We supply transport equipment to warehouses and small factories, and our customers want their shelf carts moved without a driver. We need a low robot that drives under a cart, lifts it and carries it away.

1. Volume: 500 robots a year, for the middle of the market. Price matters, but less than uptime.
2. Payload: 600 kg including the cart. Its centre may lie 0.85 m above the floor and up to 100 mm from the cart's middle in any direction.
3. The cart: 700 × 1,100 mm, with a 40 mm tube frame whose underside is 285 mm above the floor. The robot enters from a long side, through 820 mm between castors, with at least 25 mm of air above it. It must turn on the spot within a clear circle of 1,020 mm.
4. Raise all cart castors at least 20 mm off the floor within 5 s, and hold the load without power.
5. Turn the raised cart to any heading while the robot keeps its own: a quarter turn within 5 s.
6. Speed: at least 2 m/s empty and 1.3 m/s laden. Climb 3% slopes and cross 10 mm thresholds, fully laden.
7. Stop within 1.5 m from full laden speed if power fails.
8. Set carts down within 10 mm of their mark. Printed marks are acceptable; rails and buried wires are not.
9. 48 V supply, eight hours of mixed work per charge, and a recharge within two hours at our dock. Its plug sits 140 mm above the floor and gives 25 A.
10. It works among people, to ISO 3691-4, with protection ahead and behind and stop buttons at both ends.
11. Dry indoor concrete floors. A foot pressing with 800 N on a deck, the bumper or a stop button must not disable it.
12. Fuses must be reachable with a cart overhead. The robot itself must stay under 180 kg, for a workshop hoist.

## Design

**What 600 kg at 0.85 m means**

I budget 140 kg for the robot, but my sum of the pieces comes to about 159 kg. I therefore calculate with 759 kg, or 7.4 kN, and a common centre about 0.7 m up. The lift raises the payload and some 34 kg of carrier and plate: 634 × 9.81 = 6.2 kN.

**Fitting under a 285 mm frame**

Lowered, the top is at 250 mm, which leaves 35 mm of air. Plate and mat (14), slewing ring (30) and carrier (12) take 56 mm of that, so the lift has 169 mm between carrier and base.

Both ends of the body are arcs about the turning axis. Over the bumpers the robot is 959 × 666 mm, so it turns within a 959 mm circle. The drive wheels stand on that axis. Steered drive units at the ends would also turn it on the spot, but they add two steering axes in the space that battery and scanner need.

**Keeping the drive wheels pressed down**

Two wheels and four castors make six contacts on an uneven floor. The simple answer is fixed castors with sprung drive wheels. Braking a full load takes 960 N, which at a friction of 0.5 needs 1.9 kN on the tyres. The empty robot weighs only 1.6 kN, so such springs would lift it off its castors.

Instead, each drive wheel shares a rocker with a rear castor, pinned 160 mm behind the axle, and the payload itself loads the tyres. A 450 N coil spring under each tail adds a little. The tyres then bear about 2.9 kN, or 39% of the laden weight. A cross rocker carries the front castors. Two gas springs of 3.6 kN, 82 mm off centre, hold it level up to 3,600 × 0.082 = 295 Nm, so the front castors resist roll but still yield to a bump.

**Wheel drive**

On a 3% slope, with 2% rolling resistance assumed, each wheel needs (223 + 149) / 2 × 0.1 = 19 Nm. A 750 W, 3,000 rpm servo through a 12:1 planetary gearbox gives 27 Nm rated and 70 Nm peak. The wheel could reach 2.6 m/s; I limit it to 2.3 empty and 1.5 laden, and laden acceleration to 0.6 m/s², so that the front castors stay down. The gearbox's double bearing carries the wheel hub.

**A lift that rises straight**

A single parallelogram of 180 mm links would give the 60 mm stroke, but would carry the cart 83 mm lengthwise. I stack two parallelograms of 90 mm links, whose sways cancel. A guide link from a post on each side holds the carrier within 2 mm fore and aft.

The links work as a toggle, so the worst torque is at the bottom, at most 6.2 kN × 2 × 0.09 × cos 38° = 880 Nm. The 750 W lift servo drives through 80:1, a 22/34 spur pair and 17-tooth pinions on 84-tooth sectors, 611:1 in all, for 1,200 Nm rated. The gearbox sees 115 of its 180 Nm. If one sector took everything, its 21 mm wide pinion teeth would see about 370 MPa, which suits case-hardened 16MnCr5. The softer 42CrMo4 sectors see about 900 MPa on their flanks even with the load shared, so their life has to be worked out, and their teeth may need hardening. The load puts 1.4 Nm on the motor, and its brake holds 4.5.

**Turning the cart but not the robot**

Without a turntable the robot would have to turn itself with the cart, lower it, turn back underneath and lift again. A four-point slewing ring lets the cart turn alone. A loaded cart has an inertia of 600 / 12 × (0.7² + 1.1²) = 85 kg m². Reaching 24° a second in half a second takes 71 Nm, and the 400 W servo gives 150 through 20:1 and the ring's teeth.

The plate is 870 × 600 mm, because the cart's long rails lie 660 mm apart. It is 12 mm 6061, with 6 mm pockets toward its ends to save weight. With the load 100 mm off centre one rail brings 3.8 kN, and where the pockets begin the section sees about 110 MPa of 240. Load gathered at the mats' edges may reach an estimated 200 MPa, still to be tested.

**Processes for 500 a year**

The chassis is laser-cut S355, a 5 mm base with walls of 12 and 15 mm tabbed into it and welded. Castings would need patterns and the same machining. Pivot bores are reamed after welding, so that distortion does not reach the pins. Links are laser-cut, skimmed and bored.

The large shells are vacuum formed in ABS, which needs only cheap tools but asks for draft and an even skin. The fascias hold pockets, a funnel and screw bosses, so they are moulded in PC-ABS. Gear guards and board lids are sintered in PA12 without tools.

Motors, gearboxes, ring, castors, gas springs, battery, drives and sensors are bought.

**Finding the mark, and people**

One code camera looks down through the base and another up through a 120 mm opening in the plate, both on the turning axis. The upper one stays on the carrier, so no slip ring is needed. A laser scanner looks over the front deck, 188 mm above the floor. Four stop buttons, both bumpers and the scanner act through a two-channel safety controller.

**Cables and access**

Motor leads hang slack across the rockers' swing. One braided loop rises to the carrier. The long harnesses are tied to small ladders welded to the chassis. A hatch in the left flank opens onto the fuse box and the battery's plug.

Assembly runs upward: welded chassis, rear lower links, boards, cross rocker, lift drive, sectors and side rockers, the other links, electrics, fascias, then the carrier lowered onto dowelled lugs, the shells and the plate. Two M12 threads in the plate take eyebolts for hoisting.

**Check against the brief**

1. Volume: processes suit 500 a year. Price: not costed. Uptime: not shown; lift and rockers need an endurance run.
2. Payload: the lift carries 600 kg. Toward the rear the offset is met by calculation. With the load 100 mm aft, the common centre stands 81 mm before the side pins and 0.6 m above them, so the front lifts at 9.81 × 0.081 / 0.6 = 1.3 m/s², or 1.1 with the tail springs' push, and a 3% slope takes 0.3 of that. The motors' peak could give 1.8, so the wheel drive holds laden acceleration to 0.6. Sideways the robot stays upright: 79 mm of offset and 700 × 0.5 / 9.81 = 36 mm in bends lie inside the tipping line, 250 × 355 / 515 = 172 mm out. The offset is missed toward the front: with the load 100 mm forward, braking puts (3.4 + 1.2) / 2 = 2.3 kN on each front castor, and on an uneven floor the gas springs can shift another 295 / 0.33 = 0.9 kN onto one, past its 250 kg rating. Even a centred load can bring 2.6 kN there. The motors can brake harder than the brakes, with 1.4 kN instead of 960 N, which turns the 1.2 kN into 1.2 × 1.4 / 0.96 = 1.8. That worst case, (3.4 + 1.8) / 2 + 0.9 = 3.5 kN or 357 kg, needs 400 kg front castors, whose height and swing have to be checked.
3. Cart: met, with 35 mm of air, a 959 mm circle and 666 mm width, as long as the plate lies lengthwise while the robot drives in.
4. Lift: time and holding are met, with 32.6° at 12° a second, or 2.7 s, and a brake that holds. The castors clear by 25 mm before plate and links give; whether 20 mm remain under an off-centre load is to be tested.
5. Quarter turn: met, in about 4.3 s.
6. Speeds and slope: met by calculation, with 2.3 m/s for 2, 1.5 for 1.3, and 19 of 27 Nm. Thresholds: missed from a standstill. The front castors bear about 2.2 kN and need 2.5 kN of push at a 10 mm step; the motors give 1.4. Rolling over at about 0.4 m/s is to be tested. Large enough castors would need new rockers and more height: could your thresholds be ramped instead?
7. Power-off stop: the brakes give 960 N, or 1.26 m/s². That is 0.9 m on the level and 1.2 m down a 3% slope from 1.5 m/s, before reaction time; to be tested.
8. Setting down: to be tested.
9. Supply: 48 V, met. Eight hours allow 48 × 36 / 8 = 216 W on average; to be tested. Recharge: 36 / 25 = 1.4 h, with the final taper to be tested. The socket sits at your plug's 140 mm and is rated for 30 A.
10. People: stop buttons met, two at each end. Protection behind is the weak spot. There is no rear scanner, only a bumper, a depth camera and a 0.1 m/s limit in reverse. A turning cart's legs also sweep there at up to 0.3 m/s, unseen by the front scanner. Conformity is to be tested. A second safety scanner must watch the rear; room for it beside battery and charge socket has to be found.
11. Foot load: to be tested on decks, bumper and stop buttons. A 4 mm tread plate backs the front deck; the rear skin can sink 16 mm onto the battery case, and beside it 19 mm onto the aerials, so the rear deck needs a tread plate too.
12. Fuses: met behind the hatch, but missed for the battery's own fuse inside its case, which has to stay there to protect the battery's lead. With 50 A it could blow before any fuse behind the hatch, so it has 80 A, and a 50 A main fuse behind the hatch blows first. May the battery's own fuse stay out of reach? Mass: met at an estimated 159 kg of 180, though over my own budget.

The model that follows doesn't have the stronger front castors, the rear tread plate and the rear scanner yet. All three hold up its release, and so do the thresholds and the battery's fuse until you have answered.

design.py (build123d, millimetres) builds the pieces and their assembly, and ends with product, the parts list, where each made piece names the folder of its shop programs. Its other words: bodies: what moves as one, the first standing still; joins: how the copies of a body hold; joints: a tree, each at 0 in the pose drawn; stops: copies that meet at the end of a range; loops: pins that close a linkage; couples: gears, screws, belts and cables; followers: pushed along until they touch; rolls: how it runs on the floor; springs: their two ends; order: each copy with the way it comes from, and how far; show: about six seconds of the product at work; along: threaded on before the wire is fixed; carries: the load of its use; yearly: how many are made in a year; spec: the ratings, loads, sizes and flows of such a product; drives: what moves each axis; tools: tool points with their payload; harnesses: wires and cables with their ends, holds and runs, cut to length. Part 1 of 6:

FILE: design.py
"""Underride lifting robot for 600 kg: differential drive, toggle lift, turntable. It carries a cart with six crates.

+y is forward and +x the robot's right."""
import functools
import math

from build123d import *


# ---------------------------------------------------------------- covers
END_R = 470  # both ends are arcs about the turning axis
FLANK_X = 321  # flat sides, at the hem
FLANK_DRAFT = 1.5
HEM_Z = 56  # lower edge of the shells
SKIN = 3
SEAM = 1  # gap between covers
FRONT_DROP = 30  # the front deck lies lower, under the scanner's fan
# Sections of the body: height, end radius, corner radius, half width, slope of the skin from upright.
HEM_ROW = (HEM_Z, END_R, 190, 330, 0)
LEAN_ROWS = [(148, 467.5, 188, 327.5, 3), (165, 467, 196, 326.5, 8), (182, 466.5, 219, 324, 14), (199, 466, 256, 320, 22)]
SHOULDER_ROWS = [LEAN_ROWS[-1], (205, 463.5, 264, 316, 38), (210, 457, 264, 308, 66), (212, 447, 258, 298, 90)]
DECK_Z = SHOULDER_ROWS[-1][0]
# Sections of the flare over a wheel: distance from the middle, radius, top, slope.
FLARE_ROWS = [(322.5, 122, 211, 90), (320, 128, 216, 52), (313, 133, 219, 12), (303, 136, 220, 0)]
FLARE_ROOT = (215, 152, 221, 0)
FLARE_DRAFT = 1
ARCH_R = 104
OPENING_X, OPENING_REAR, OPENING_FRONT, OPENING_R = 226, 183, 238, 16  # the lift rises through this, too close for a finger
COAMING_X, COAMING_Y, COAMING_Z, COAMING_R, COAMING_EDGE, COAMING_DRAFT = 247, 285, 211, 16, 6, 5  # the front deck rises round the lift, over its gears
POST_NOTCH_X, POST_NOTCH_Y, POST_NOTCH_R = (196, 238), (216, 273), 6  # for the guide links' eyes
HATCH_Y, HATCH_Z, HATCH_L, HATCH_H, HATCH_R = -205, 134, 120, 92, 10  # in the left flank, before the fuses and the battery's plug
HATCH_LAP, HATCH_LEDGE, HATCH_EAR = 7, 3, 9  # its frame is glued behind the skin
CORNER_ANGLE = 50  # fascia ends and light windows are trimmed from this direction
FASCIA_FOOT, FASCIA_TOP, FASCIA_R = 26, 199, 8
FASCIA_END = [(-104, 163), (-156, FASCIA_TOP)]  # across the corner, and height
LENS_CORNERS = [(-116, 183), (-30, 183), (-14, 198), (-138, 198)]
LENS_FLANGE, LENS_FLANGE_T, LENS_BOND, LENS_PLAY, LENS_DRAFT = 3, 1.2, 0.2, 0.4, 0.25
LAMP_U, LAMP_Z, LAMP_R, LAMP_PITCH = -85, 190, 422, 36  # LED bar behind each lens
PANEL_X = 49  # seams of the rear centre panel
POCKET_ANGLE, POCKET_R = 30.5, 452  # floor of the pockets for the buttons
STOP_U, STOP_Z, FRONT_STOP_Z, STOP_HOLE = -9, 121, 116, 16.2
REAR_POCKET = (0, 109, 76, 74)  # middle across, middle's height, width, height
FRONT_POCKET = (STOP_U, FRONT_STOP_Z, 54, 54)
BUTTON_U, BUTTON_Z, BUTTON_HOLE = 25, 132, 16.2
MODE_ANGLE, MODE_R, MODE_Z, MODE_HOLE, MODE_GRIP = -8, 468.2, 128, 8.2, 3.3  # maintenance button
PANEL_NUT, MODE_NUT, SENSOR_NUT = (16, 19, 2.5), (8, 10, 2), (12, 17, 4)  # thread, flats, height
FUNNEL_Z, FUNNEL_MOUTH, FUNNEL_THROAT, FUNNEL_Y = 140, 84, 40, 446  # guides the charger's plug
EYE_Z, EYE_W, EYE_H, EYE_DEEP = 78, 90, 25, 25  # depth cameras
SCREEN_ANGLE, SCREEN_Z, SCREEN_W, SCREEN_H, SCREEN_R = 16.4, 157, 106, 65, 461
SCREEN_SEAT = 446
SCREEN_BOSSES = [(-45, -47), (45, -47), (68, 14), (-68, 14)]
DOCK_EYE_Z, DOCK_EYE_PITCH, DOCK_EYE_D = 81, 9, 5  # infrared link to the charger
DOCK_EYE_SEAT, DOCK_EYE_SCREWS = 458, 36
BOSS_D, BOSS_PILOT = 6.4, 2.3  # for 2.9 mm thread-forming screws
BAND_T, BAND_TOP, BAND_END = 1.5, 60, 108  # stainless strip round the foot
BAND_ARCS, BAND_FLAT = [(END_R, 30), (186, 42), (50, 18)], 2  # radius and angle, from the middle outward
BAND_ANGLES, BAND_SCREW_Z = (3.5, 14, 28), 35  # screws of the bumper's rail
BAND_SIDE_SCREWS = [(250, BAND_SCREW_Z), (131, 51)]
BUMPER_H, BUMPER_T, BUMPER_END = 17, 8, 124
BUMPER_LEAD_Y, BUMPER_LEAD_D = 215, 8
DOVETAIL_FOOT, DOVETAIL_FACE, DOVETAIL_T = 11, 12.4, 3  # the bumper clips onto this rail
REAR_POSTS, FRONT_POSTS = [[(x * s, y) for x, y in (flank, (85, -412), *more) for s in (1, -1)]
                           for flank, *more in ([(236, -228)], [(283, -190), (70, -312)])]  # the shells' screws
TREAD_T, TREAD_REAR, TREAD_EAR = 4, 303, (250, 278)  # a plate under the front deck bears a foot
TREAD_Z = DECK_Z - FRONT_DROP - SKIN - TREAD_T
POST_D, POST_HOLE = 10, 6
STAY_GAP, STOP_STAY_TOP = 0.5, 103  # stays behind the fascias take a blow on a stop button or the display
PANEL_STAY_T, PANEL_STAY_W, PANEL_SCREW_R, PANEL_SCREW_ANGLES, CENTRE_SCREW_R = 3, 14, 455.7, (9, 23), 431  # screws through tabs on the panels' top edges
PANEL_TAB_Z, PANEL_TAB_DRAFT = FASCIA_TOP - SKIN - 0.5, 0.7
PANEL_STAY_Z = PANEL_TAB_Z - PANEL_STAY_T
SERVICE_ANGLE, SERVICE_R, SERVICE_Z, SERVICE_LEAN, SERVICE_GRIP = 21, 468.1, 104, 2.3, 3.2  # main switch and brake release in the front fascia

# ---------------------------------------------------------------- chassis
GROUND, BASE_T = 20, 5
BASE_TOP = GROUND + BASE_T
BASE_NOTCH_X, BASE_NOTCH_W = 29, 11
FLOOR_EYE_D, FLOOR_GLASS = 76, (86, 2)
TAB_W, TAB_PLAY, SIDE_WALL_TABS, CROSS_WALL_TABS = 24, 0.4, (-110, 200), (-70, 70)  # walls and cheeks stand in slots of the base
PLATE = 12  # walls, cheeks and ribs
WELD_LEG, WELD_AIR = 5, 2  # of the fillets, and from their toes to what stands beside them
WELD_ROOM = WELD_LEG + WELD_AIR
WALL_X, WALL_TOP, WALL_SILL = 220, 90, 42  # inner face; the sill passes under a wheel motor
WALL_PORT = (92, 52, 34)  # cable way: y, z, diameter
GROMMET_WALL, GROMMET_LIP = 3, 2.5
FRONT_WALL_Y, FRONT_WALL_TOP, FRONT_WALL_SCREWS = 281, 78, (47, 67)  # the milled seats of the lift drive
SEATS, SEAT_FOOT, SEAT_STOCK, SEAT_R = [(-204, -164), (96, 204)], 38, 3, 9  # from x to x, lower edge, what the mill takes off, corner
SECTOR_WAY = 24  # its ends are thinned for the sectors
REAR_WALL_Y, REAR_WALL_TOP = -200, 70
LUG_W, LUG_H = 28, 31
LADDER_W, RUNG, RUNG_Z, RUNG_PITCH, TALL_RUNGS, SHORT_RUNGS = 20, 6, 50, 20, 7, 4  # the harnesses are tied to these
TALL_LADDERS = ([(s * x, y, 90) for x, y in ((158, -262), (158, -385), (270, 290)) for s in (1, -1)]
                + [(0, -150, 180), (130, 422, 155), (-130, 422, -155), (285, -262, 45), (-168, -212, 180)])  # x, y, the way it faces
SHORT_LADDERS = [(s * x, y, 90) for x, y in ((58, 0), (262, 185)) for s in (1, -1)]
LOW_LADDERS = [(s * 125, 86, 180) for s in (1, -1)]  # of one rung
WALL_LADDERS = [(112, REAR_WALL_Y + BASE_T / 2, 180)]  # a short one on top of the rear wall
LADDERS = {"Tall": TALL_LADDERS, "Short": SHORT_LADDERS, "Low": LOW_LADDERS, "Wall": WALL_LADDERS}

# ---------------------------------------------------------------- pivots, all of one size
PIN_D, PIN_PRESS, PIN_RUN = 20, 20.04, 19.97  # s6 in the host, f7 in the bush
PIN_HEAD_D, PIN_HEAD_T, KNEE_HEAD_T, PIN_TIP = 26, 3, 1.2, 2.5
KEEPER_D, KEEPER_SCREW = 42, 16  # the pin of a fork slides in, and a screw through its flange keeps it
BUSH_D, BUSH_FLANGE_D, BUSH_T = 23, 30, 1.5  # ISO 3547
END_PLAY, SHIM_D, SHIM_T = 0.2, 28, 1  # DIN 988; shims are picked to leave this play, and all are drawn alike
GROOVE_D, GROOVE_W, CIRCLIP_T = 19, 1.3, 1.2  # DIN 471
LEAD_IN = 0.5

# ---------------------------------------------------------------- wheels and rockers
WHEEL_R, TYRE_W, TYRE_X, TYRE_EDGE = 100, 42, 272, 4  # TYRE_X: its inner face
RIM_R, RIM_W, RIM_WEB = 81, 49, (22, 36)
RIM_HOLLOW_R, RIM_DISH_R = 73, 58
RIB_R, TYRE_WALL, TYRE_KEY_D, TYRE_KEYS = 93, 6, 6, 12  # the tyre wraps a rib of the rim, and runs through its cross holes
DISC_R, DISC_T, DISC_SEAT, DISC_SCREW_R, DISC_GROOVE_R, HUB_CAP_D = 74, 3, 46.5, 66, 45, 18
HUB_PILOT, HUB_SCREW_R = 50, 39
GEARBOX_PILOT, GEARBOX_FLANGE_D, GEARBOX_FLANGE_T, GEARBOX_PCD = 96, 128, 13, 114.5
WHEEL_RATIO = 12
ARM_X, ARM_T = 251, 15
ROCKER_Y, ROCK = -160, 3  # pivot and swing of the side rockers: halfway to the castors, so that the tyres bear two fifths of the laden robot
SPRING_Y, SPRING_D, SPRING_WIRE, SPRING_COILS, SPRING_FREE = -252, 30, 4.5, 6, 68  # 450 N under each tail press the tyre down: two thirds of the empty robot
SPRING_SEAT, SPRING_SPIGOT = (32, 3), (20, 10)  # diameter and height
# Two gas springs ISO 11901-3 hold the cross rocker level up to 295 Nm, so that the front castors bear roll; a bump overcomes them.
GAS_X, GAS_D, GAS_L, GAS_ROD_D, GAS_STROKE, GAS_SCREW_PITCH, GAS_THREAD_L = 82, 32, 62, 16, 16, 20, 7
BEAM_TOE_REACH, CHEEK_WING, SIDE_RIB_Y = 48, 14, -182
ROCKER_GAP, ROCKER_PLAY, ROCKER_HUB_D, CHEEK_R, CHEEK_FOOT, RIB_TOP, TOE_R, TOE_REACH = 35.5, 0.8, 40, 22, 30, 66, 10, 60
CASTOR_R, CASTOR_H, CASTOR_TRAIL, CASTOR_PLATE, CASTOR_PLATE_T, CASTOR_HOLES, CASTOR_ROOM = 30, 80, 20, 84, 4, 64, 59
REAR_CASTOR, FRONT_CASTOR, CASTOR_SWING = (212, -322), (165, 355), 9
PAD_T, PAD_REACH = 8, 58

# ---------------------------------------------------------------- lift: two stacked parallelograms and a guide link
STROKE = 60
LINK, LINK_R, LINK_HUB_R = 90, 19, 27
PIVOT_Y, PIVOT_LOW, PIVOT_HIGH = 150, 62, 232
POST_PIVOT = (250, 195)  # of the guide link
LOWER_T, COUPLER_T, UPPER_T = 20, 10, 15
LOWER_X = WALL_X - BUSH_T - LOWER_T  # inner faces, a bush's flange apart
COUPLER_X = LOWER_X - BUSH_T - COUPLER_T
UPPER_X = COUPLER_X - BUSH_T - UPPER_T
GUIDE_X = WALL_X - BUSH_T - UPPER_T
GUIDE_LENGTH = math.dist(POST_PIVOT, (-PIVOT_Y, PIVOT_HIGH))
SWAY = POST_PIVOT[0] + PIVOT_Y - math.sqrt(GUIDE_LENGTH ** 2 - (PIVOT_HIGH - STROKE - POST_PIVOT[1]) ** 2)  # of the lowered carrier
LOW_RISE = PIVOT_HIGH - STROKE - PIVOT_LOW
RAISED = math.degrees(math.asin((PIVOT_HIGH - PIVOT_LOW) / 2 / LINK))  # angles of the lower links
LOWERED = math.degrees(math.atan2(LOW_RISE, SWAY) - math.acos(math.hypot(LOW_RISE, SWAY) / 2 / LINK))
OVERTRAVEL, END_STOP_REACH, END_STOP = 1.5, 62, (22, 12.5, 13)  # the rear lower links meet a sleeve just past each end: diameter, bore, length
SECTOR_MODULE, SECTOR_TEETH, SECTOR_CUT, PINION_TEETH, MESH_ANGLE = 3, 84, 12, 17, 27
SECTOR_ENDS = [-(SECTOR_CUT + 0.5) * 360 / SECTOR_TEETH, -180 / SECTOR_TEETH]  # in the middle of a gap
LIMIT_LEAD = 3.5  # at the top the sector's edge has left the whole face of the upper sensor
LIMITS = [(80, LOWERED + SECTOR_ENDS[0]), (105, RAISED + SECTOR_ENDS[0] - LIMIT_LEAD)]  # the sensors at the ends of the stroke: radius and angle
SPUR_MODULE, SPUR_TEETH, DRIVER_TEETH, SPUR_W, SPUR_X = 2.5, 34, 22, 26, 124
BACKLASH = 0.07  # each tooth is thinner by so many modules
LIFT_RATIO, LIFT_MOTOR_Z, LIFT_GEARBOX_X, LIFT_GEARBOX_L, LIFT_SUN_L = 80, 81, 106, 105, 45
LIFT_PILOT, TURN_PILOT, PILOT_H, REDUCER_PCD, REDUCER_THREAD_L = 60, 50, 3, 70, 10  # output flanges of the gearboxes
LIFT_SHOULDER, LIFT_SHAFT_L, MOTOR_BRACKET_T = 4, 50, 16  # shaft end DIN 748 20 x 50
NEEDLE_BORE, NEEDLE_D, NEEDLE_W, NEEDLE_SEAT, SUPPORT_R = 35, 42, 12, 41.97, 28  # an HK3512 on each side of the drive gear leaves the gearbox only torque
DRIVER_JOURNAL, DRIVER_COLLAR_D, DRIVER_COLLAR_L, DRIVER_PLAY = 34.97, 46, 1.5, 0.5
JOURNAL_D, BEARING_RACE, BEARING_D, BEARING_W = 25, 33.6, 52, 15  # 6205
SHAFT_D, BEARING_X, BLOCK_R, BLOCK_LIP_D, BEARING_SEAT = 30, 179, 35, 45, 51.98  # the seat is N7
GEAR_WASHER = (18, 6.4, 1.6)  # ISO 7093
END_WASHER, SHAFT_SHORT = (32, 9, 3), 1  # the shaft ends short of its pinions, so that the washers clamp each stack
NOSE_D, PINION_HUB_L, SPUR_HUB_D = 31, 3.5, 42  # a nose bears on the inner ring
PINION_KEY, SPUR_KEY, DRIVER_KEY, TURN_KEY = (8, 7, 22, 4), (8, 7, 45, 4), (6, 6, 45, 3.5), (5, 5, 16, 3)  # DIN 6885: width, height, length, depth in the shaft
HOOD_T, HOOD_AIR, HOOD_X, HOOD_NOSE_Y, HOOD_NOSE_Z, HOOD_SCREWS = 2.5, 2.5, (120, 160), 276, (104, 174), [(130, 192), (150, 192)]  # guards keep fingers from the gears
NIP_GUARD_SCREWS, NIP_GUARD_PILOT = [(260, 164), (249, 160)], 3.3

# ---------------------------------------------------------------- carrier and turntable
CARRIER_Z, CARRIER_X, CARRIER_REAR, CARRIER_FRONT = 254, 202, -168, 232
CARRIER_TOP = CARRIER_Z + PLATE
REAR_LUG_SCREWS, FRONT_LUG_SCREWS = (-134, -112), (122, 215)
REAR_LUG_DOWELS, FRONT_LUG_DOWELS, DOWEL_SLIP = (-98, -160), (185,), 6.1  # they pilot the carrier, which lifts off them; two hold each rear lug against the twist of its links
GUARD_Y, GUARD_H, GUARD_T, GUARD_R, GUARD_FLANGE, GUARD_FLANGE_X, GUARD_SCREWS = -177, 42, 1.5, 8, 28, 160, (-140, 0, 140)
SKIRT_T, SKIRT_REAR, SKIRT_LOW_H, SKIRT_RAMP = 2.5, -88, 30, (60, 130)  # it reaches below the guide links' backs and into the opening all through the stroke
SKIRT_SIDE_SCREWS, SKIRT_FRONT_SCREWS = (-70, 45, 160), (-140, 0, 140)
RING_MODULE, RING_TEETH, TURN_PINION_TEETH, TURN_ANGLE, TURN_RATIO = 2, 160, 23, 44, 20
RING_H, RING_BORE, RING_RACE, RING_STEP, RING_INNER_PCD, RING_OUTER_PCD, RING_SCREWS, RING_CLAMP = 30, 200, 260, 4, 228, 290, 12, 18.5
DOWEL_D, DOWEL_L = 6, 20  # two set the ring to its pinion
TURN_PINION_W, TURN_SHAFT_D, TURN_DROP, TURN_NOSE, TURN_SUN_L = 19, 14, 58, 45, 34.5
TURN_GUARD_H, TURN_GUARD_EARS = 24, (38, 50)  # radius and angle
TABLE_Z = CARRIER_TOP + RING_H
TABLE_R, TABLE_W, TABLE_CORNER, MAT_T = 435, 600, 110, 2
TABLE_EYE_D, MAT_MARGIN, MAT_GAP, MAT_INNER_R = 120, 14, (10, 55), 175
TABLE_RIM, TABLE_RIB, TABLE_POCKET_X, TABLE_POCKET_DEEP, TABLE_POCKET_R = 20, 36, 240, 6, 14  # the underside is recessed toward both ends
EYEBOLT_PITCH = 450  # two M12 threads to hoist the robot by, in the full plate short of the ribs
TABLE_TOP = TABLE_Z + PLATE + MAT_T
HOME_AT, HOME_H, HOME_WAY, HOME_WAY_D, CAMERA_WAY = (-177, 90), 25, (-168, 165), 22, (0, 68)  # home sensor, and holes for the leads
CLIP_AT, CLIP_D, CLIP_W, CLIP_REACH = (-150, 20), 11, 12, 15  # holds the carrier's loop

# ---------------------------------------------------------------- electrics
# Servo motors: frame, pilot, screw circle, shaft, lengths of stator, brake and encoder.
WHEEL_MOTOR, LIFT_MOTOR, TURN_MOTOR = (89, 73, 98, 14, 96, 36, 28), (80, 70, 90, 19, 98, 36, 26), (60, 50, 70, 14, 84, 32, 44)
MOTOR_FLANGE, MOTOR_SHAFT_L, GLAND_L, GLAND_AT = 8, 30, 10, -18
BATTERY_W, BATTERY_L, BATTERY_H, BATTERY_EAR_PITCH, BATTERY_EAR = 290, 194, 168, (204, 80), 16
BATTERY_Y = REAR_WALL_Y - WELD_ROOM - BATTERY_L / 2
FUSE_BOX_AT, FUSE_BOX_SIZE, FUSE_BOX_EARS = (-278, -184), (60, 76, 40), [(-12, -48), (-12, 60)]  # it stands on two posts, over the left rocker
BOARD_W, BOARD_L, BOARD_T, BOARD_INSET, STANDOFF = 150, 124, 2, 5, 8
BOARD_X, BOARD_Y = 90, -116  # the control board lies on the right, the power board on the left
LID_T, LID_AIR, LID_ROOM, LID_BOSS_D, LID_WELL_D = 2, 0.5, 12.5, 9.5, 6.5
# What stands through a board's lid: middle, width and length of its window
POWER_WINDOWS = {"J1": (46, -44, 24, 22), "J2": (-61, -18, 24, 22), "J3": (48, 50, 24, 22), "J4": (22, 46, 20, 13), "J5": (68, 42, 10, 15), "J6": (-15, 44, 31, 14),
                 "J7": (48, 21, 22, 24), "J8": (27, 28, 11, 16), "J9": (68, 24, 11, 16), "J10": (-21, -12, 16, 13),
                 "K1": (14, -29, 32, 42), "K2": (53, -13, 42, 32), "K3": (-25, -34, 42, 32), "K4": (13, 2, 32, 16)}
CONTROL_WINDOWS = {"J1": (-56, -2, 32, 16), "J2": (51, -42, 41, 14), "J3": (-46, 38, 35, 16), "J4": (-32, -24, 23, 16),
                   "J5": (-54, 18, 17, 16), "J6": (-50, -44, 20, 16), "J7": (8, -42, 39, 14), "J8": (-3, 42, 43, 14), "J9": (30, 42, 17, 14)}
DRIVE_W, DRIVE_L, DRIVE_H, DRIVE_Y, DRIVE_INSET = 140, 72, 35, 156, 6
DECK_W, DECK_L, DECK_T, DECK_UNDER, DECK_POST = 144, 94, 6, 137, 36  # carries computer and floor camera
COMPUTER_W, COMPUTER_L, COMPUTER_H, COMPUTER_EARS = 116, 86, 38, (130, 60)
CODE_EYE, CODE_EYE_H, CODE_EYE_EARS = 50, 24, 62  # code cameras
SAFETY_AT, SAFETY_SIZE, SAFETY_EARS = (192, -232), (42, 50, 85), 53
RESISTOR_Y, RESISTOR_SIZE, RESISTOR_EARS = 72, (76, 50, 8), 88  # brake resistor, cooled by the base
SPEAKER_AT, SPEAKER_SIZE, SPEAKER_EARS = (-298, 255), (28, 60, 60), 74
AERIALS, AERIAL_H, AERIAL_FEED = [(-193, -246), (-214, -222)], 165, 70
SCANNER_Y, SCANNER_Z, SCANNER_SIZE, SCANNER_BASE, SCANNER_H, SCANNER_HOLE, SCANNER_SCREWS = 405, 128, 80, 49, 80, 74, 50
SCANNER_WINDOW = (54, 66)  # its plane lies 188 above the floor, just over the deck
BRACKET_T, BRACKET_W, BRACKET_FOOT_W, BRACKET_FOOT, BRACKET_SCREW = 3, 84, 132, 36, (55, 420)
BRACKET_Y = END_R - EYE_DEEP
EYE_SCREWS, SOCKET_D, SOCKET_L, SOCKET_SCREWS = 45, 38, 24, (60, 30)
DOCK_STAY_Y, DOCK_STAY_GAP = (432, 404), 1  # it stands behind the socket, and takes a hard docking
EAR_T, SHROUD, BRACKET_TIE_Z = 3, 3, 103
# Width, height and depth of the sockets of bought units.
PLUGS = {"SB50": (35.5, 16, 15), "XT60": (15.5, 8.2, 8), "XT30": (10.2, 5.2, 6), "MR60": (19, 8, 8), "Micro-Fit 2x3": (9.9, 6.9, 6), "Micro-Fit 2x6": (18.9, 6.9, 6),
         "JST PHD 2x15": (31.8, 5, 4.5), "JST PHD 2x3": (7.8, 5, 4.5), "JST PH 4": (9.8, 4.5, 4.5), "JST PH 2": (5.8, 4.5, 4.5), "JST XH 4": (12.3, 5.7, 5), "JST GH 4": (6.2, 4.2, 3),
         "USB-A": (12.5, 5, 12), "USB-C": (8.5, 2.7, 6.5), "RJ45": (12, 9, 13), "SMA": (6.5, 6.5, 4),
         "JST SH 2": (3, 2.8, 2.5), "M8 4": (8, 8, 7), "M12 8": (12, 12, 9)}
CONTACTS = {"SB50": (16, 2, 6, 0), "XT60": (7.2, 2, 3.5, 0), "XT30": (5, 2, 2, 0), "RJ45": (1.02, 8, 0.5, 2.5), "M12 8": (1, 1, 8, 0)}  # pitch, count, diameter, offset

# ---------------------------------------------------------------- the load
CART_W, CART_L, CART_AT, CART_TURN = 700, 1100, (-31, 75), -1.3
TUBE, TUBE_WALL, TUBE_R, LEG_L, CART_BEARERS = 40, 2, 3, 193, (-200, 180)
FOOT_W, FOOT_L, FOOT_T, FOOT_HOLES = 70, 96, 4, (48, 74)
CART_WHEEL_R, CART_CASTOR_H, CART_TRAIL, CART_SWIVEL = 50, 128, 36, 112
BOARD_DECK_T = 5
PIPE_D, PIPE_WALL, PIPE_INSET, RAIL_H, JOINT_L = 28, 1, 16, 412, 58
CRATE_W, CRATE_L, CRATE_PITCH, CRATE_GAP, CRATE_AT, CRATE_TURN = 610, 440, 339, 6, (-8, -50), 0.8
CRATE_RIM, CRATE_FOOT, CRATE_RIB, CRATE_HINGE = 44, 20, 14, 158
CRATE_UPRIGHTS, CRATE_LEVELS = (60, 176, 244, 286), (66, 106, 143, 205, 245)

CLEAR = {3: 3.4, 4: 4.5, 5: 5.5, 6: 6.6, 8: 9}  # ISO 273
PITCH = {3: 0.5, 4: 0.7, 5: 0.8, 6: 1, 8: 1.25, 12: 1.75}
TAP_DRILL = {3: 2.5, 4: 3.3, 5: 4.2, 6: 5, 8: 6.8, 12: 10.2}
# Thread lock cracks ABS and PC: next to these and to the boards, screws are bought with a dry patch.
SCREWS = {"Wheel gearbox screw with thread lock": "ISO7380 M6x25", "Motor screw with thread lock": "ISO4762 M5x16", "Lift gearbox screw with thread lock": "ISO10642 M6x25",
          "Lug screw with thread lock": "ISO4762 M6x20", "Ring screw with thread lock": "ISO4762 M8x30", "Turn gearbox screw with thread lock": "ISO10642 M5x20",
          "Castor screw with thread lock": "ISO4762 M8x12", "Hub screw with thread lock": "ISO4762 M5x25", "Wall screw with thread lock": "ISO7380 M8x25",
          "End stop screw with thread lock": "ISO4762 M12x25", "Keeper screw with thread lock": "ISO4762 M4x8", "Guard screw with thread lock": "ISO7380 M4x10",
          "Clip screw with thread lock": "ISO7380 M5x12", "Gear screw with thread lock": "ISO7380 M6x12", "Plate screw with thread lock": "ISO10642 M8x25",
          "Home target with thread lock": "ISO7380 M6x10", "Battery screw with thread lock": "ISO4762 M5x8", "Deck screw with thread lock": "ISO10642 M5x12",
          "Computer screw with thread lock": "ISO4762 M4x8", "Bracket screw with thread lock": "ISO4762 M5x8", "Camera screw with thread lock": "ISO4762 M3x6",
          "Socket screw with thread lock": "ISO4762 M3x6", "Scanner screw with thread lock": "ISO4762 M5x12", "Short wall screw with thread lock": "ISO7380 M8x20",
          "Gas spring screw with thread lock": "ISO10642 M6x12", "Skirt screw with thread lock": "ISO10642 M3x10", "Fuse box screw with nylon patch": "ISO4762 M5x10",
          "Hatch screw with nylon patch": "ISO7380 M4x8", "Tread screw with nylon patch": "ISO7380 M5x16",
          "Shaft screw with thread lock": "ISO7380 M8x16", "Panel screw with nylon patch": "ISO7380 M4x6", "Lid screw with nylon patch": "ISO4762 M3x8",
          "Ear screw with nylon patch": "ISO4762 M4x8", "Disc screw with nylon patch": "ISO10642 M4x12", "Board screw with nylon patch": "ISO4762 M3x6",
          "Band screw with nylon patch": "ISO7380 M4x6", "Rail screw with nylon patch": "ISO10642 M4x12", "Shell screw with nylon patch": "ISO7380 M5x12",
          "Drive screw": "ISO4762 M4x75", "Display screw": "TAPPING 2.9x9.5", "Nip guard screw": "TAPPING 4.2x22",
          "Lamp screw": "TAPPING 2.9x9.5", "Clamp screw": "ISO4762 M4x12"}

ON_FLOOR = (Align.CENTER, Align.CENTER, Align.MIN)
HANGING = (Align.CENTER, Align.CENTER, Align.MAX)
SIDES = (1, -1)  # right, left


def polar(radius, angle, centre=(0, 0)):
    return centre[0] + radius * math.cos(math.radians(angle)), centre[1] + radius * math.sin(math.radians(angle))


def facing(angle, distance=0, height=0, across=0):
    """An upright plane that looks outward, turned by angle from straight astern toward the right."""
    x, y = polar(1, angle - 90)
    return Plane((x * distance - y * across, y * distance + x * across, height), x_dir=(-y, x, 0), z_dir=(x, y, 0))


def circle_of(diameter, count, start=0, centre=(0, 0)):
    return [polar(diameter / 2, start + 360 * k / count, centre) for k in range(count)]


def corners(width, length, centre=(0, 0)):
    return [(centre[0] + u * width / 2, centre[1] + v * length / 2) for u in SIDES for v in SIDES]


def pair(pitch, height=0):
    return [(s * pitch / 2, height) for s in SIDES]


def holes(kind, size, depth, places, on=None):
    """Holes as (plane on the mouth, kind, size, depth): "drill", "ream", "blind ream" and "bore" by diameter, "tap", "fine tap", "blind tap" and "sunk" by thread.
    They start on the top of a plate as thick as they are deep, or on the plane given."""
    on = on or Plane.XY.offset(depth)
    return [(Plane(on.from_local_coords(place), x_dir=on.x_dir, z_dir=on.z_dir), kind, size, depth) for place in places]


def cut_holes(wanted):
    """Cuts such holes in the part that is being built. Threads stand at their major diameter."""
    for plane, kind, size, depth in wanted:
        radius = (CLEAR[size] if kind == "sunk" else size) / 2
        with Locations(plane):
            Cylinder(radius, depth, align=HANGING, mode=Mode.SUBTRACT)
            if kind == "sunk":  # ISO 10642
                Cone(radius, 1.12 * size, 1.12 * size - radius, align=HANGING, mode=Mode.SUBTRACT)
            if kind in ("ream", "blind ream", "bore"):
                Cone(radius, radius + LEAD_IN, LEAD_IN, align=HANGING, mode=Mode.SUBTRACT)
            if kind == "blind ream":  # the drill's point
                with Locations((0, 0, -depth)):
                    Cone(0, radius, 0.3 * size, align=HANGING, mode=Mode.SUBTRACT)
            if kind in ("ream", "bore"):
                with Locations((0, 0, -depth)):
                    Cone(radius + LEAD_IN, radius, LEAD_IN, align=ON_FLOOR, mode=Mode.SUBTRACT)
            if kind == "blind tap":
                Cylinder(TAP_DRILL[size] / 2, depth + 3 * PITCH[size], align=HANGING, mode=Mode.SUBTRACT)


def add_sockets(sockets):
    """Gives the unit that is being built its sockets: name, then the kind of plug and a plane on the case."""
    for kind, plane in sockets.values():
        width, height, depth = PLUGS[kind]
        for wall, length, mode in ((1.2, SHROUD + 1, Mode.ADD), (0.15, depth, Mode.SUBTRACT)):
            with Locations(plane.offset(SHROUD)):
                if kind in ("SMA", "M8 4", "M12 8"):
                    Cylinder(width / 2 + wall, length, align=HANGING, mode=mode)
                else:
                    Box(width + 2 * wall, height + 2 * wall, length, align=HANGING, mode=mode)
        if kind in CONTACTS:
            pitch, count, size, off = CONTACTS[kind]
            with Locations(plane.offset(SHROUD - 0.5)), Locations((0, off)), GridLocations(pitch, 0, count, 1):
                Cylinder(size / 2, depth, align=HANGING)


def underside(z, x=0):
    return Plane((x, 0, z), x_dir=(1, 0, 0), z_dir=(0, 0, -1))


def plate(outline, thickness, wanted=()):
    with BuildPart() as piece:
        extrude(outline, amount=thickness, dir=(0, 0, 1))
        cut_holes(wanted)
    return piece.part


def belt(*discs):
    """The outline that a belt takes anticlockwise round discs (x, y, radius): a negative radius is a hollow corner, 0 a sharp one."""
    ways = [math.degrees(math.atan2(b[1] - a[1], b[0] - a[0]) + math.asin((a[2] - b[2]) / math.dist(a[:2], b[:2]))) - 90
            for a, b in zip(discs, discs[1:] + discs[:1])]
    with BuildSketch() as outline:
        with BuildLine():
            for k, (a, b) in enumerate(zip(discs, discs[1:] + discs[:1])):
                if a[2]:
                    turn = (ways[k] - ways[k - 1]) % math.copysign(360, a[2])
                    ThreePointArc(*[polar(a[2], ways[k - 1] + turn * share, a) for share in (0, 0.5, 1)])
                Line(polar(a[2], ways[k], a), polar(b[2], ways[k], b))
        make_face()
    return outline.sketch


def turned(profile):
    """A solid of revolution about z, from (radius, z) points."""
    with BuildPart() as piece:
        with BuildSketch(Plane.XZ):
            Polygon(*profile, align=None)
        revolve(axis=Axis.Z)
    return piece.part


def ring(outer, inner, height):
    with BuildPart() as piece:
        Cylinder(outer / 2, height, align=ON_FLOOR)
        Hole(inner / 2)
    return piece.part


def gear_outline(module, teeth, cut=None):
    """Involute teeth of 20 degrees with one on +x; with cut, only a sector of so many below it."""
    pitch, pressure = module * teeth / 2, math.radians(20)
    base, root, tip = pitch * math.cos(pressure), pitch - 1.25 * module, pitch + module

    def half(radius):
        roll = math.acos(min(base / radius, 1))
        return math.degrees((math.pi / 2 - BACKLASH) * module / 2 / pitch + math.tan(pressure) - pressure - math.tan(roll) + roll)

    start = max(base, root)
    radii = [start + (tip - start) * share for share in (0, 0.1, 0.35, 0.65, 1)]
    middles = [360 / teeth * k for k in (range(-cut, 0) if cut else range(teeth))]
    with BuildLine() as tooth:
        for s in SIDES:
            Spline(*[polar(r, s * half(r)) for r in radii])
            if base > root:
                Line(polar(root, s * half(root)), polar(base, s * half(base)))
        CenterArc((0, 0), tip, -half(tip), 2 * half(tip))
    with BuildLine() as gap:
        CenterArc((0, 0), root, half(root), 360 / teeth - 2 * half(root))
    with BuildSketch() as outline:
        with BuildLine():
            add([Rot(0, 0, middle) * edge for middle in middles for edge in tooth.edges()])
            add([Rot(0, 0, middle) * gap.edge() for middle in (middles[:-1] if cut else middles)])
            if cut:
                Polyline(polar(root, middles[0] - half(root)), (0, 0), polar(root, middles[-1] + half(root)))
        make_face()
    return outline.sketch


def meshing(angle, teeth, toward, mate_teeth):
    """The angle of a gear that meshes, in the direction toward, with one that stands at angle."""
    return toward + 180 - (angle - toward) * teeth / mate_teeth + 180 / mate_teeth


def bearing_of(a, b):
    return math.degrees(math.atan2(b[1] - a[1], b[0] - a[0]))


# Places that follow from the sizes, as (y, z) in side view or (x, y) in plan.
FRONT_PIVOT, REAR_PIVOT = (PIVOT_Y, PIVOT_LOW), (-PIVOT_Y, PIVOT_LOW)
FRONT_KNEE, REAR_KNEE = polar(LINK, RAISED, FRONT_PIVOT), polar(LINK, RAISED, REAR_PIVOT)
FRONT_TOP, REAR_TOP = (PIVOT_Y, PIVOT_HIGH), (-PIVOT_Y, PIVOT_HIGH)
SHAFT_AT = polar(SECTOR_MODULE * (SECTOR_TEETH + PINION_TEETH) / 2, MESH_ANGLE, FRONT_PIVOT)
LIFT_MOTOR_AT = (SHAFT_AT[0] - math.sqrt((SPUR_MODULE * (SPUR_TEETH + DRIVER_TEETH) / 2) ** 2 - (SHAFT_AT[1] - LIFT_MOTOR_Z) ** 2), LIFT_MOTOR_Z)
END_STOPS = [polar(LINK_R + END_STOP[0] / 2, angle + side, polar(END_STOP_REACH, angle, REAR_PIVOT)) for angle, side in ((RAISED + OVERTRAVEL, 90), (LOWERED - OVERTRAVEL, -90))]
ROCKER_AT, AXLE_AT = (ROCKER_Y, WHEEL_R), (0, WHEEL_R)
TURN_AT = polar(RING_MODULE * (RING_TEETH + TURN_PINION_TEETH) / 2, TURN_ANGLE)
FRONT_WALL_T, FRONT_CHEEK_Y = PLATE + SEAT_STOCK, FRONT_WALL_Y + PLATE + ROCKER_GAP
ROCKER_HUB_L = ROCKER_GAP - 2 * BUSH_T - ROCKER_PLAY
ROCKER_SEAT = CASTOR_H + PAD_T  # underside of the rockers' ends
SPRINGS, SPRING_L = pair(2 * ARM_X + ARM_T, SPRING_Y), ROCKER_SEAT - BASE_TOP - 2 * SPRING_SEAT[1]
BEAM_Y = FRONT_CHEEK_Y + PLATE + ROCKER_GAP / 2
GAS_SPRINGS, GAS_SHIM_T = pair(2 * GAS_X, BEAM_Y), ROCKER_SEAT - BASE_TOP - GAS_L
GAS_SCREWS = [(x + u, y) for x, y in GAS_SPRINGS for u, _ in pair(GAS_SCREW_PITCH)]
INNER_WALL_X = WALL_X - ROCKER_GAP - PLATE
DRIVER_X, SUPPORT_X = SPUR_X + SPUR_W / 2, SPUR_X + SPUR_W + DRIVER_COLLAR_L + DRIVER_PLAY
PINION_X = BEARING_X + BEARING_W
PINION_L = LOWER_X + LOWER_T - PINION_X
BOARD_Z = BASE_TOP + STANDOFF
BOARD_HOLES = corners(BOARD_W - 2 * BOARD_INSET, BOARD_L - 2 * BOARD_INSET) + [(0, s * (BOARD_L / 2 - BOARD_INSET)) for s in SIDES]
BOARD_SCREWS, LID_SCREWS = [[(s * BOARD_X + x, BOARD_Y + y) for s in SIDES for x, y in places] for places in (BOARD_HOLES[:4], BOARD_HOLES[4:])]
BOARD_POSTS = BOARD_SCREWS + LID_SCREWS
RESISTOR_SCREWS = pair(RESISTOR_EARS, RESISTOR_Y)
DRIVE_SCREWS = corners(DRIVE_W - 2 * DRIVE_INSET, DRIVE_L - 2 * DRIVE_INSET)
BATTERY_REAR_EARS, BATTERY_FRONT_EARS = pair(BATTERY_EAR_PITCH[0], BATTERY_Y - BATTERY_L / 2 - 8), pair(BATTERY_EAR_PITCH[1], REAR_WALL_Y + PLATE / 2)
BATTERY_EARS = [(BATTERY_REAR_EARS, BASE_TOP), (BATTERY_FRONT_EARS, REAR_WALL_TOP)]
BRACKET_SCREWS = pair(2 * BRACKET_SCREW[0], -BRACKET_SCREW[1])
DECK_TOP, DECK_POSTS = DECK_UNDER + DECK_T, corners(2 * DECK_POST, 2 * DECK_POST)
RING_INNER_SCREWS, RING_OUTER_SCREWS = circle_of(RING_INNER_PCD, RING_SCREWS, 15), circle_of(RING_OUTER_PCD, RING_SCREWS)
RING_DOWELS = pair(RING_INNER_PCD)
SAFETY_SCREWS = [(SAFETY_AT[0] + x, y) for x, y in pair(SAFETY_EARS, SAFETY_AT[1])]
FUSE_BOX_POSTS = [(FUSE_BOX_AT[0] + x, FUSE_BOX_AT[1] + y) for x, y in FUSE_BOX_EARS]
SPEAKER_SCREWS = [(SPEAKER_AT[0], SPEAKER_AT[1] + s * SPEAKER_EARS / 2) for s in SIDES]
CODE_EYE_SCREWS = pair(CODE_EYE_EARS)
HOME_SCREWS = [(HOME_AT[0] + s * 10, HOME_AT[1]) for s in SIDES]
HOME_TARGET = (HOME_AT[1], -HOME_AT[0])  # over the sensor when the plate lies along the body
TURN_GUARD_SCREWS = [polar(TURN_GUARD_EARS[0], TURN_ANGLE + s * TURN_GUARD_EARS[1], TURN_AT) for s in SIDES]
GUARD_SCREW_Y = GUARD_Y + GUARD_FLANGE - 9


# ================================================================ covers
# Each is built as at the rear; the front ones are turned half round, and are lower by drop.
def body_section(row, drop, inset):
    z, end, corner, half, slope = row
    across, down = polar(inset, slope)
    z, end, corner, half = z - down - drop * (z > HEM_Z), end - across, corner - across, half - across
    turn = math.degrees(math.acos((half - corner) / (end - corner)))
    centre = polar(end - corner, -turn)
    side, middle, blend = [polar(corner, -turn * share, centre) for share in (0, 0.5, 1)]
    right, left = [[Vector(s * x, y, z) for x, y in ((half, 20), side, middle, blend)] for s in SIDES]
    return Wire([Edge.make_line(*right[:2]), Edge.make_three_point_arc(*right[1:]),
                 Edge.make_three_point_arc(right[3], (0, -end, z), left[3]), Edge.make_three_point_arc(*left[:0:-1]),
                 Edge.make_line(left[1], left[0]), Edge.make_line(left[0], right[0])])


@functools.cache
def body(drop, inset=0):
    """One end of the robot as a solid, or what lies inset under its skin."""
    skirt = [(10, *HEM_ROW[1:]), HEM_ROW]
    wall = [HEM_ROW, LEAN_ROWS[0]]
    lean = math.tan(math.radians(FLANK_DRAFT))
    flank = [(FLANK_X - inset - lean * (z - HEM_Z), z) for z in (0, 250)]
    with BuildPart() as solid:
        for rows in (skirt, wall, LEAN_ROWS, SHOULDER_ROWS):
            add(Solid.make_loft([body_section(row, drop, inset) for row in rows]))
        with BuildSketch(Plane.XZ):
            Polygon(*flank, *[(-x, z) for x, z in flank[::-1]], align=None)
        extrude(amount=2 * END_R, both=True, mode=Mode.INTERSECT)
    return solid.part


def flare_section(row, inset):
    x, radius, top, slope = row
    inward, back = polar(inset, slope)
    radius, top = radius - inward, top - inward
    y, z = polar(radius, 3, (0, top - radius))
    foot = y + (z - 10) * math.tan(math.radians(3))
    a, b, c, d, e = [Vector(x - back - (v - HEM_Z) * math.tan(math.radians(FLARE_DRAFT)), u, v)
                     for u, v in ((foot, 10), (y, z), (0, top), (-y, z), (-foot, 10))]
    return Wire([Edge.make_line(a, b), Edge.make_three_point_arc(b, c, d), Edge.make_line(d, e), Edge.make_line(e, a)])


def coaming(inset):
    foot = DECK_Z - FRONT_DROP - 2 * SKIN
    with BuildPart() as hump:
        with BuildSketch(Plane.XY.offset(foot)):
            RectangleRounded(2 * (COAMING_X - inset), 2 * (COAMING_Y - inset), COAMING_R - inset)
        extrude(amount=COAMING_Z - inset - foot, taper=COAMING_DRAFT)
        fillet(hump.edges().group_by(Axis.Z)[-1], COAMING_EDGE - inset)
        split(bisect_by=Plane.XZ.offset(-15))
    return hump.part


@functools.cache
def flared_body(drop, inset=0):
    with BuildPart() as flare:
        for rows in (FLARE_ROWS, [FLARE_ROWS[-1], FLARE_ROOT]):
            add(Solid.make_loft([flare_section(row, inset) for row in rows]))
    with BuildPart() as solid:
        add(body(drop, inset))
        add(flare.part)
        add(flare.part.mirror(Plane.YZ))
        if drop:
            add(coaming(inset))
    return solid.part


def fascia_outline(drop, grow=0):
    """The room that a fascia takes up in the end of the body."""
    (end, knee), (top_end, top) = [(u + grow, z - drop + grow) for u, z in FASCIA_END]
    with BuildPart() as room:
        with Locations((0, -420, 0)):
            Box(2 * FLANK_X, 240, top, align=ON_FLOOR)
        for s in SIDES:
            with BuildSketch(facing(s * CORNER_ANGLE, 300)) as trim:
                Polygon(*[(s * u, z) for u, z in ((end, -1), (200, -1), (200, 250), (top_end - 20, 250), (top_end - 20, top), (top_end, top), (end, knee))][::s], align=None)
                fillet([v for v in trim.vertices() if 0 < v.Y < 250 and abs(v.X) < 10 - top_end], FASCIA_R + grow)
            extrude(amount=400, mode=Mode.SUBTRACT)
    return room.part


def lens_window(s, drop=0, grow=0):
    with BuildSketch() as window:
        Polygon(*[(s * u, z - drop) for u, z in LENS_CORNERS][::s], align=None)
        fillet(window.vertices(), 3.2)
        if grow:
            offset(amount=grow)
    return window.sketch


def lens_outline(s, drop=0, grow=0, draft=0):
    with BuildPart() as room:
        loft([facing(s * CORNER_ANGLE, LAMP_R + out) * lens_window(s, drop, grow + draft * more) for out, more in ((-16, 1), (24, -1))], ruled=True)
    return room.part


def lift_opening(drop):
    """It runs on past the seam between the shells."""
    (inner, outer), (near, far), r = POST_NOTCH_X, POST_NOTCH_Y, POST_NOTCH_R
    notched = [(inner - r / 2, -OPENING_FRONT - r / 2, -r / 2), (inner + r, r - far, r), (outer - r, r - far, r), (outer - r, -near - r, r), (OPENING_X + r / 2, r / 2 - near, -r / 2)]
    half = (notched if drop else [(OPENING_X - OPENING_R, OPENING_R - OPENING_REAR, OPENING_R)]) + [(OPENING_X - OPENING_R, OPENING_R, OPENING_R)]
    return belt(*half, *[(-x, y, radius) for x, y, radius in half[::-1]])


HATCH_PLANE = Plane(facing(-90, FLANK_X, HEM_Z, -HATCH_Y).location * Rot(-FLANK_DRAFT, 0, 0) * Pos(0, HATCH_Z - HEM_Z))
HATCH_SCREWS = pair(HATCH_L - 2 * HATCH_EAR, -HATCH_H / 8)


def hatch_outline(grow=0):
    return oblong(HATCH_L + 2 * grow, HATCH_H + 2 * grow, HATCH_R + grow)


HATCH_HOLES, HATCH_FRAME_HOLES = holes("drill", CLEAR[4], SKIN, HATCH_SCREWS), holes("tap", 4, SKIN, HATCH_SCREWS)


def make_hatch():
    return plate(hatch_outline(-SEAM), SKIN, HATCH_HOLES)


def hatch_frame_outline():
    with BuildSketch() as outline:
        add(hatch_outline(HATCH_LAP))
        add(hatch_outline(-HATCH_LEDGE), mode=Mode.SUBTRACT)
        with Locations(*[(math.copysign(HATCH_L / 2 - HATCH_EAR / 2, x), z) for x, z in HATCH_SCREWS]):
            SlotCenterToCenter(HATCH_EAR, 12)
    return outline.sketch


def make_hatch_frame():
    return plate(hatch_frame_outline(), SKIN, HATCH_FRAME_HOLES)


def shell(drop):
    with BuildPart() as cover:
        add(flared_body(drop))
        with Locations((0, -SEAM, HEM_Z + 0.5)):
            Box(700, 500, 200, align=(Align.CENTER, Align.MAX, Align.MIN), mode=Mode.INTERSECT)
        add(flared_body(drop, SKIN), mode=Mode.SUBTRACT)
        with BuildSketch(Plane.XY.offset(WHEEL_R)):
            add(lift_opening(drop))
            with Locations(*(FRONT_POSTS if drop else REAR_POSTS)):
                Circle(POST_HOLE / 2)
        extrude(amount=DECK_Z, mode=Mode.SUBTRACT)
        with BuildSketch(Plane.YZ):  # wheel arches
            SlotCenterToCenter(2 * WHEEL_R, 2 * ARCH_R, rotation=90)
        extrude(amount=END_R, both=True, mode=Mode.SUBTRACT)
        add(fascia_outline(drop, SEAM), mode=Mode.SUBTRACT)
        for s in SIDES:
            add(lens_outline(s, drop), mode=Mode.SUBTRACT)
    return cover.part


def make_rear_shell():
    with BuildPart() as cover:
        add(shell(0))
        extrude(facing(-90, FLANK_X, HATCH_Z, -HATCH_Y) * hatch_outline(), amount=-4 * SKIN, mode=Mode.SUBTRACT)
    return cover.part


def make_front_shell():
    with BuildPart() as cover:
        add(shell(FRONT_DROP))
        with Locations((0, -SCANNER_Y, WHEEL_R)):
            Cylinder(SCANNER_HOLE / 2, DECK_Z, align=ON_FLOOR, mode=Mode.SUBTRACT)
    return cover.part

def tread_outline():
    """It lies under the flat of the front deck, on four posts and four ladders."""
    with BuildSketch() as outline:
        add(Pos(0, 0, -DECK_Z) * Face(body_section(SHOULDER_ROWS[-1], 0, 0)))
        for width, y in ((2 * FLANK_X, TREAD_EAR[1]), (2 * TREAD_EAR[0], TREAD_REAR)):
            with Locations((0, -y)):
                RectangleRounded(width, END_R, 15, align=(Align.CENTER, Align.MIN), mode=Mode.SUBTRACT)
        with Locations((0, SCANNER_SIZE / 2 + 2 - SCANNER_Y)):
            RectangleRounded(SCANNER_SIZE + 4, 2 * SCANNER_SIZE, 14, align=(Align.CENTER, Align.MAX), mode=Mode.SUBTRACT)
        with Locations(*FRONT_POSTS[2:]):
            Circle(POST_HOLE / 2, mode=Mode.SUBTRACT)
    return outline.sketch


def make_tread_plate():
    return plate(tread_outline(), TREAD_T)


def bosses(plane, places, length):
    """Screw bosses that rise from plane toward the skin."""
    with BuildPart() as posts:
        with Locations(plane), Locations(*places):
            Cone(BOSS_D / 2, BOSS_D / 2 + length / 70, length, align=ON_FLOOR)
            Cone(BOSS_PILOT / 2 + 0.05, BOSS_PILOT / 2 - 0.2, length, align=ON_FLOOR, mode=Mode.SUBTRACT)
    return posts.part


def lamp_plane(s):
    return facing(s * CORNER_ANGLE, LAMP_R, LAMP_Z, s * LAMP_U)


def lens_back(s):
    """The room behind a lens."""
    with BuildPart() as room:
        add(body(0, SKIN + LENS_BOND + LENS_FLANGE_T))
        add(bosses(lamp_plane(s), pair(LAMP_PITCH), 30), mode=Mode.SUBTRACT)
    return room.part


def lens(s):
    with BuildPart() as pane:
        add(body(0, 0.2))
        add(lens_outline(s, grow=-LENS_PLAY, draft=LENS_DRAFT), mode=Mode.INTERSECT)
    with BuildPart() as guide:
        add(body(0, SKIN + LENS_BOND))
        add(lens_outline(s, grow=LENS_FLANGE), mode=Mode.INTERSECT)
        add(pane.part)
        add(lens_back(s), mode=Mode.SUBTRACT)
    return guide.part


def make_right_lens():
    return lens(1)


def make_left_lens():
    return lens(-1)


def pocket_plane(s, across=0, height=0):
    return facing(s * POCKET_ANGLE, POCKET_R, height, s * across)


def pocket(s, size, grow=0):
    """The hollow that guards a stop button; its inner wall flares toward the middle."""
    across, height, width, depth = size
    with BuildPart() as hollow:
        for out, flare in ((-grow, -grow), (30, 30)):
            inner = 0.65 * flare + 1.2 * grow
            outer = 0.06 * flare + grow
            with BuildSketch(pocket_plane(s).offset(out)):
                with Locations((s * (across + (outer - inner) / 2), height)):
                    RectangleRounded(width + inner + outer, depth + 2 * outer, 8 + outer)
        loft(ruled=True)
    return hollow.part


def funnel(grow=0):
    slope = (FUNNEL_MOUTH - FUNNEL_THROAT) / 2 / (END_R - 2 - FUNNEL_Y)
    throat = FUNNEL_THROAT / 2 + grow * math.hypot(1, slope)
    with BuildPart() as cone:
        with Locations(facing(0, FUNNEL_Y - (not grow), FUNNEL_Z)):
            Cone(throat - slope * (not grow), throat + slope * (30 - (not grow)), 30, align=ON_FLOOR)
    return cone.part


def openings(plane, *shapes):
    """Windows through a fascia: (across, height, sketch) on plane."""
    with BuildPart() as cutters:
        with BuildSketch(plane.offset(-5)):
            for u, z, shape in shapes:
                with Locations((u, z)):
                    add(shape)
        extrude(amount=25)
    return cutters.part


def panel_screws(which):
    """Radius and angle of the screws along a panel's top edge."""
    sides = {"front": SIDES, "right": (1,), "left": (-1,), "centre": ()}[which]
    return [(PANEL_SCREW_R, s * angle - 90) for s in sides for angle in PANEL_SCREW_ANGLES] or [(CENTRE_SCREW_R, -90)]


def panel_tab(radius, angle):
    faces = [(r, SKIN / 2 + (r - radius - 3) * math.tan(math.radians(PANEL_TAB_DRAFT))) for r in (radius - PANEL_STAY_W, END_R)]
    with BuildPart() as tab:
        extrude(belt((radius, 0, PANEL_STAY_W / 2), (END_R, -17, 0), (END_R, 17, 0)), amount=SKIN, both=True)
        with BuildSketch(Plane.XZ):
            Polygon(*[(r, -z) for r, z in faces], *faces[::-1], align=None)
        extrude(amount=END_R, both=True, mode=Mode.INTERSECT)
    return Pos(0, 0, PANEL_TAB_Z + SKIN / 2) * Rot(0, 0, angle) * tab.part


def fascia_solids(which):
    """Outside, inside and outline of a fascia panel: it is what lies between the first two, within the third."""
    drop, size = (FRONT_DROP, FRONT_POCKET) if which == "front" else (0, REAR_POCKET)
    pockets = {"front": SIDES, "right": (1,), "left": (-1,), "centre": ()}[which]
    x0, x1 = {"front": (-400, 400), "right": (PANEL_X + SEAM / 2, 400), "left": (-400, -PANEL_X - SEAM / 2), "centre": (-PANEL_X, PANEL_X)}[which]
    screen = facing(SCREEN_ANGLE, SCREEN_SEAT, SCREEN_Z)
    dock_eye = facing(SCREEN_ANGLE, DOCK_EYE_SEAT, DOCK_EYE_Z)
    eye = SlotOverall(EYE_W + 2, EYE_H + 2)
    glass = RectangleRounded(SCREEN_W + 1, SCREEN_H + 1, 2.5)
    dock_lens = Circle(DOCK_EYE_D / 2 + 0.3)
    with BuildPart() as outside:
        add(body(drop))
        for s in pockets:
            add(pocket(s, size), mode=Mode.SUBTRACT)
        if which == "centre":
            add(funnel(), mode=Mode.SUBTRACT)
    with BuildPart() as inside:
        add(body(drop, SKIN))
        for s in pockets:
            add(pocket(s, size, SKIN), mode=Mode.SUBTRACT)
        if which == "centre":
            add(funnel(SKIN), mode=Mode.SUBTRACT)
        if which == "right":
            for plane, places in ((screen, SCREEN_BOSSES), (dock_eye, pair(DOCK_EYE_SCREWS))):
                add(bosses(plane, places, 25), mode=Mode.SUBTRACT)
        for screw in panel_screws(which):
            add(Pos(0, 0, -drop) * panel_tab(*screw), mode=Mode.SUBTRACT)
    with BuildPart() as outline:
        add(fascia_outline(drop))
        with Locations((x0, 0, FASCIA_FOOT)):
            Box(x1 - x0, 600, 200, align=(Align.MIN, Align.MAX, Align.MIN), mode=Mode.INTERSECT)
        if which in ("front", "centre"):
            add(openings(facing(0, END_R - 10), (0, EYE_Z, eye)), mode=Mode.SUBTRACT)
        if which == "right":
            add(openings(facing(SCREEN_ANGLE, SCREEN_R - 5), (0, SCREEN_Z, glass),
                         *[(s * DOCK_EYE_PITCH / 2, DOCK_EYE_Z, dock_lens) for s in SIDES]), mode=Mode.SUBTRACT)
    return outside.part, inside.part, outline.part


def service_plane(s):
    return Plane(facing(s * SERVICE_ANGLE, SERVICE_R, SERVICE_Z).location * Rot(-SERVICE_LEAN, 0, 0))


def fascia_holes(which):
    """Holes that lie askew to the mould's pull, and are drilled: (plane on the outer face, diameter)."""
    sides = {"front": SIDES, "right": (1,), "left": (-1,), "centre": ()}[which]
    holes = [(pocket_plane(s, STOP_U, FRONT_STOP_Z if which == "front" else STOP_Z), STOP_HOLE) for s in sides]
    holes += [(facing(s * a, END_R, BAND_SCREW_Z), CLEAR[4]) for s in sides for a in BAND_ANGLES[1:]]
    if which in ("front", "centre"):
        holes += [(facing(s * BAND_ANGLES[0], END_R, BAND_SCREW_Z), CLEAR[4]) for s in SIDES]
    else:
        holes += [(pocket_plane(s, BUTTON_U, BUTTON_Z), BUTTON_HOLE) for s in sides]
    if which == "left":
        holes.append((facing(MODE_ANGLE, MODE_R, MODE_Z), MODE_HOLE))
    if which == "front":
        holes += [(service_plane(s), BUTTON_HOLE) for s in SIDES]
    return holes + [(Plane((*polar(*screw), PANEL_TAB_Z + SKIN - FRONT_DROP * (which == "front"))), CLEAR[5]) for screw in panel_screws(which)]


def fascia(which):
    outside, inside, outline = fascia_solids(which)
    with BuildPart() as panel:
        add(outside)
        add(outline, mode=Mode.INTERSECT)
        add(inside, mode=Mode.SUBTRACT)
        for plane, d in fascia_holes(which):
            with Locations(plane):
                Cylinder(d / 2, 3 * SKIN, mode=Mode.SUBTRACT)
    return panel.part


def make_front_fascia():
    return fascia("front")


def make_display_panel():
    return fascia("right")


def make_charge_panel():
    return fascia("centre")


def make_switch_panel():
    return fascia("left")


def band_line(end, out=0):
    """The band's inner face in plan, or a line that far outside it, from the middle to the right."""
    with BuildLine() as line:
        here, way = Vector(0, -END_R - out), Vector(1, 0)
        for k, (radius, angle) in enumerate(BAND_ARCS):
            arc = JernArc(here, way, radius + out, angle)
            way = arc % 1
            here = Line(arc @ 1, arc @ 1 + way * (BAND_FLAT if k < 2 else -end - (arc @ 1).Y)) @ 1
    return line.wire()


BAND_X = band_line(BAND_END).vertices().sort_by(Axis.Y)[-1].X


def band_plan(end, out):
    """All that lies inside that line."""
    with BuildSketch() as plan:
        with BuildLine():
            add(band_line(end, out))
            mirror(about=Plane.YZ)
            Line((BAND_X + out, -end), (-BAND_X - out, -end))
        make_face()
    return plan.sketch


def band_screws(out):
    """A plane at each of the band's screws, that far outside its inner face."""
    return ([facing(s * angle, END_R + out, BAND_SCREW_Z) for s in SIDES for angle in BAND_ANGLES]
            + [facing(s * 90, BAND_X + out, z, -s * y) for y, z in BAND_SIDE_SCREWS for s in SIDES])


RAIL_SCREWS, BAND_END_SCREWS = band_screws(BAND_T + DOVETAIL_T)[:-2], band_screws(BAND_T)[-2:]


def bumper_leads(out):
    return [facing(s * 90, BAND_X + out, BAND_SCREW_Z, -s * BUMPER_LEAD_Y) for s in SIDES]


def make_band():
    with BuildPart() as band:
        with BuildSketch(Plane.XY.offset(BASE_TOP)):
            add(band_plan(BAND_END, BAND_T))
            add(band_plan(0, 0), mode=Mode.SUBTRACT)
        extrude(amount=BAND_TOP - BASE_TOP)
        for planes, d in ((band_screws(0), CLEAR[5]), (bumper_leads(0), BUMPER_LEAD_D)):
            with Locations(*planes):
                Cylinder(d / 2, 4 * BAND_T, mode=Mode.SUBTRACT)
    return band.part


BUMPER_SECTION = facing(-90, 0, BAND_SCREW_Z, END_R + BAND_T)
DOVETAIL = [(0, -DOVETAIL_FOOT / 2), (DOVETAIL_T, -DOVETAIL_FACE / 2), (DOVETAIL_T, DOVETAIL_FACE / 2), (0, DOVETAIL_FOOT / 2)]


def bumper_line():
    return band_line(BUMPER_END, BAND_T).translate((0, 0, BAND_SCREW_Z))


def make_bumper_rail():
    with BuildPart() as rail:
        with BuildSketch(BUMPER_SECTION):
            Polygon(*DOVETAIL, align=None)
        sweep(path=bumper_line())
        cut_holes([(plane, "sunk", 4, 2 * DOVETAIL_T) for plane in RAIL_SCREWS] + [(bumper_leads(BUMPER_T)[0], "drill", BUMPER_LEAD_D, BUMPER_T)])
        mirror(about=Plane.YZ)
    return rail.part


def bumper_socket(k):
    return "JST SH 2", Plane(bumper_leads(BAND_T)[k].location * underside(-6).location)
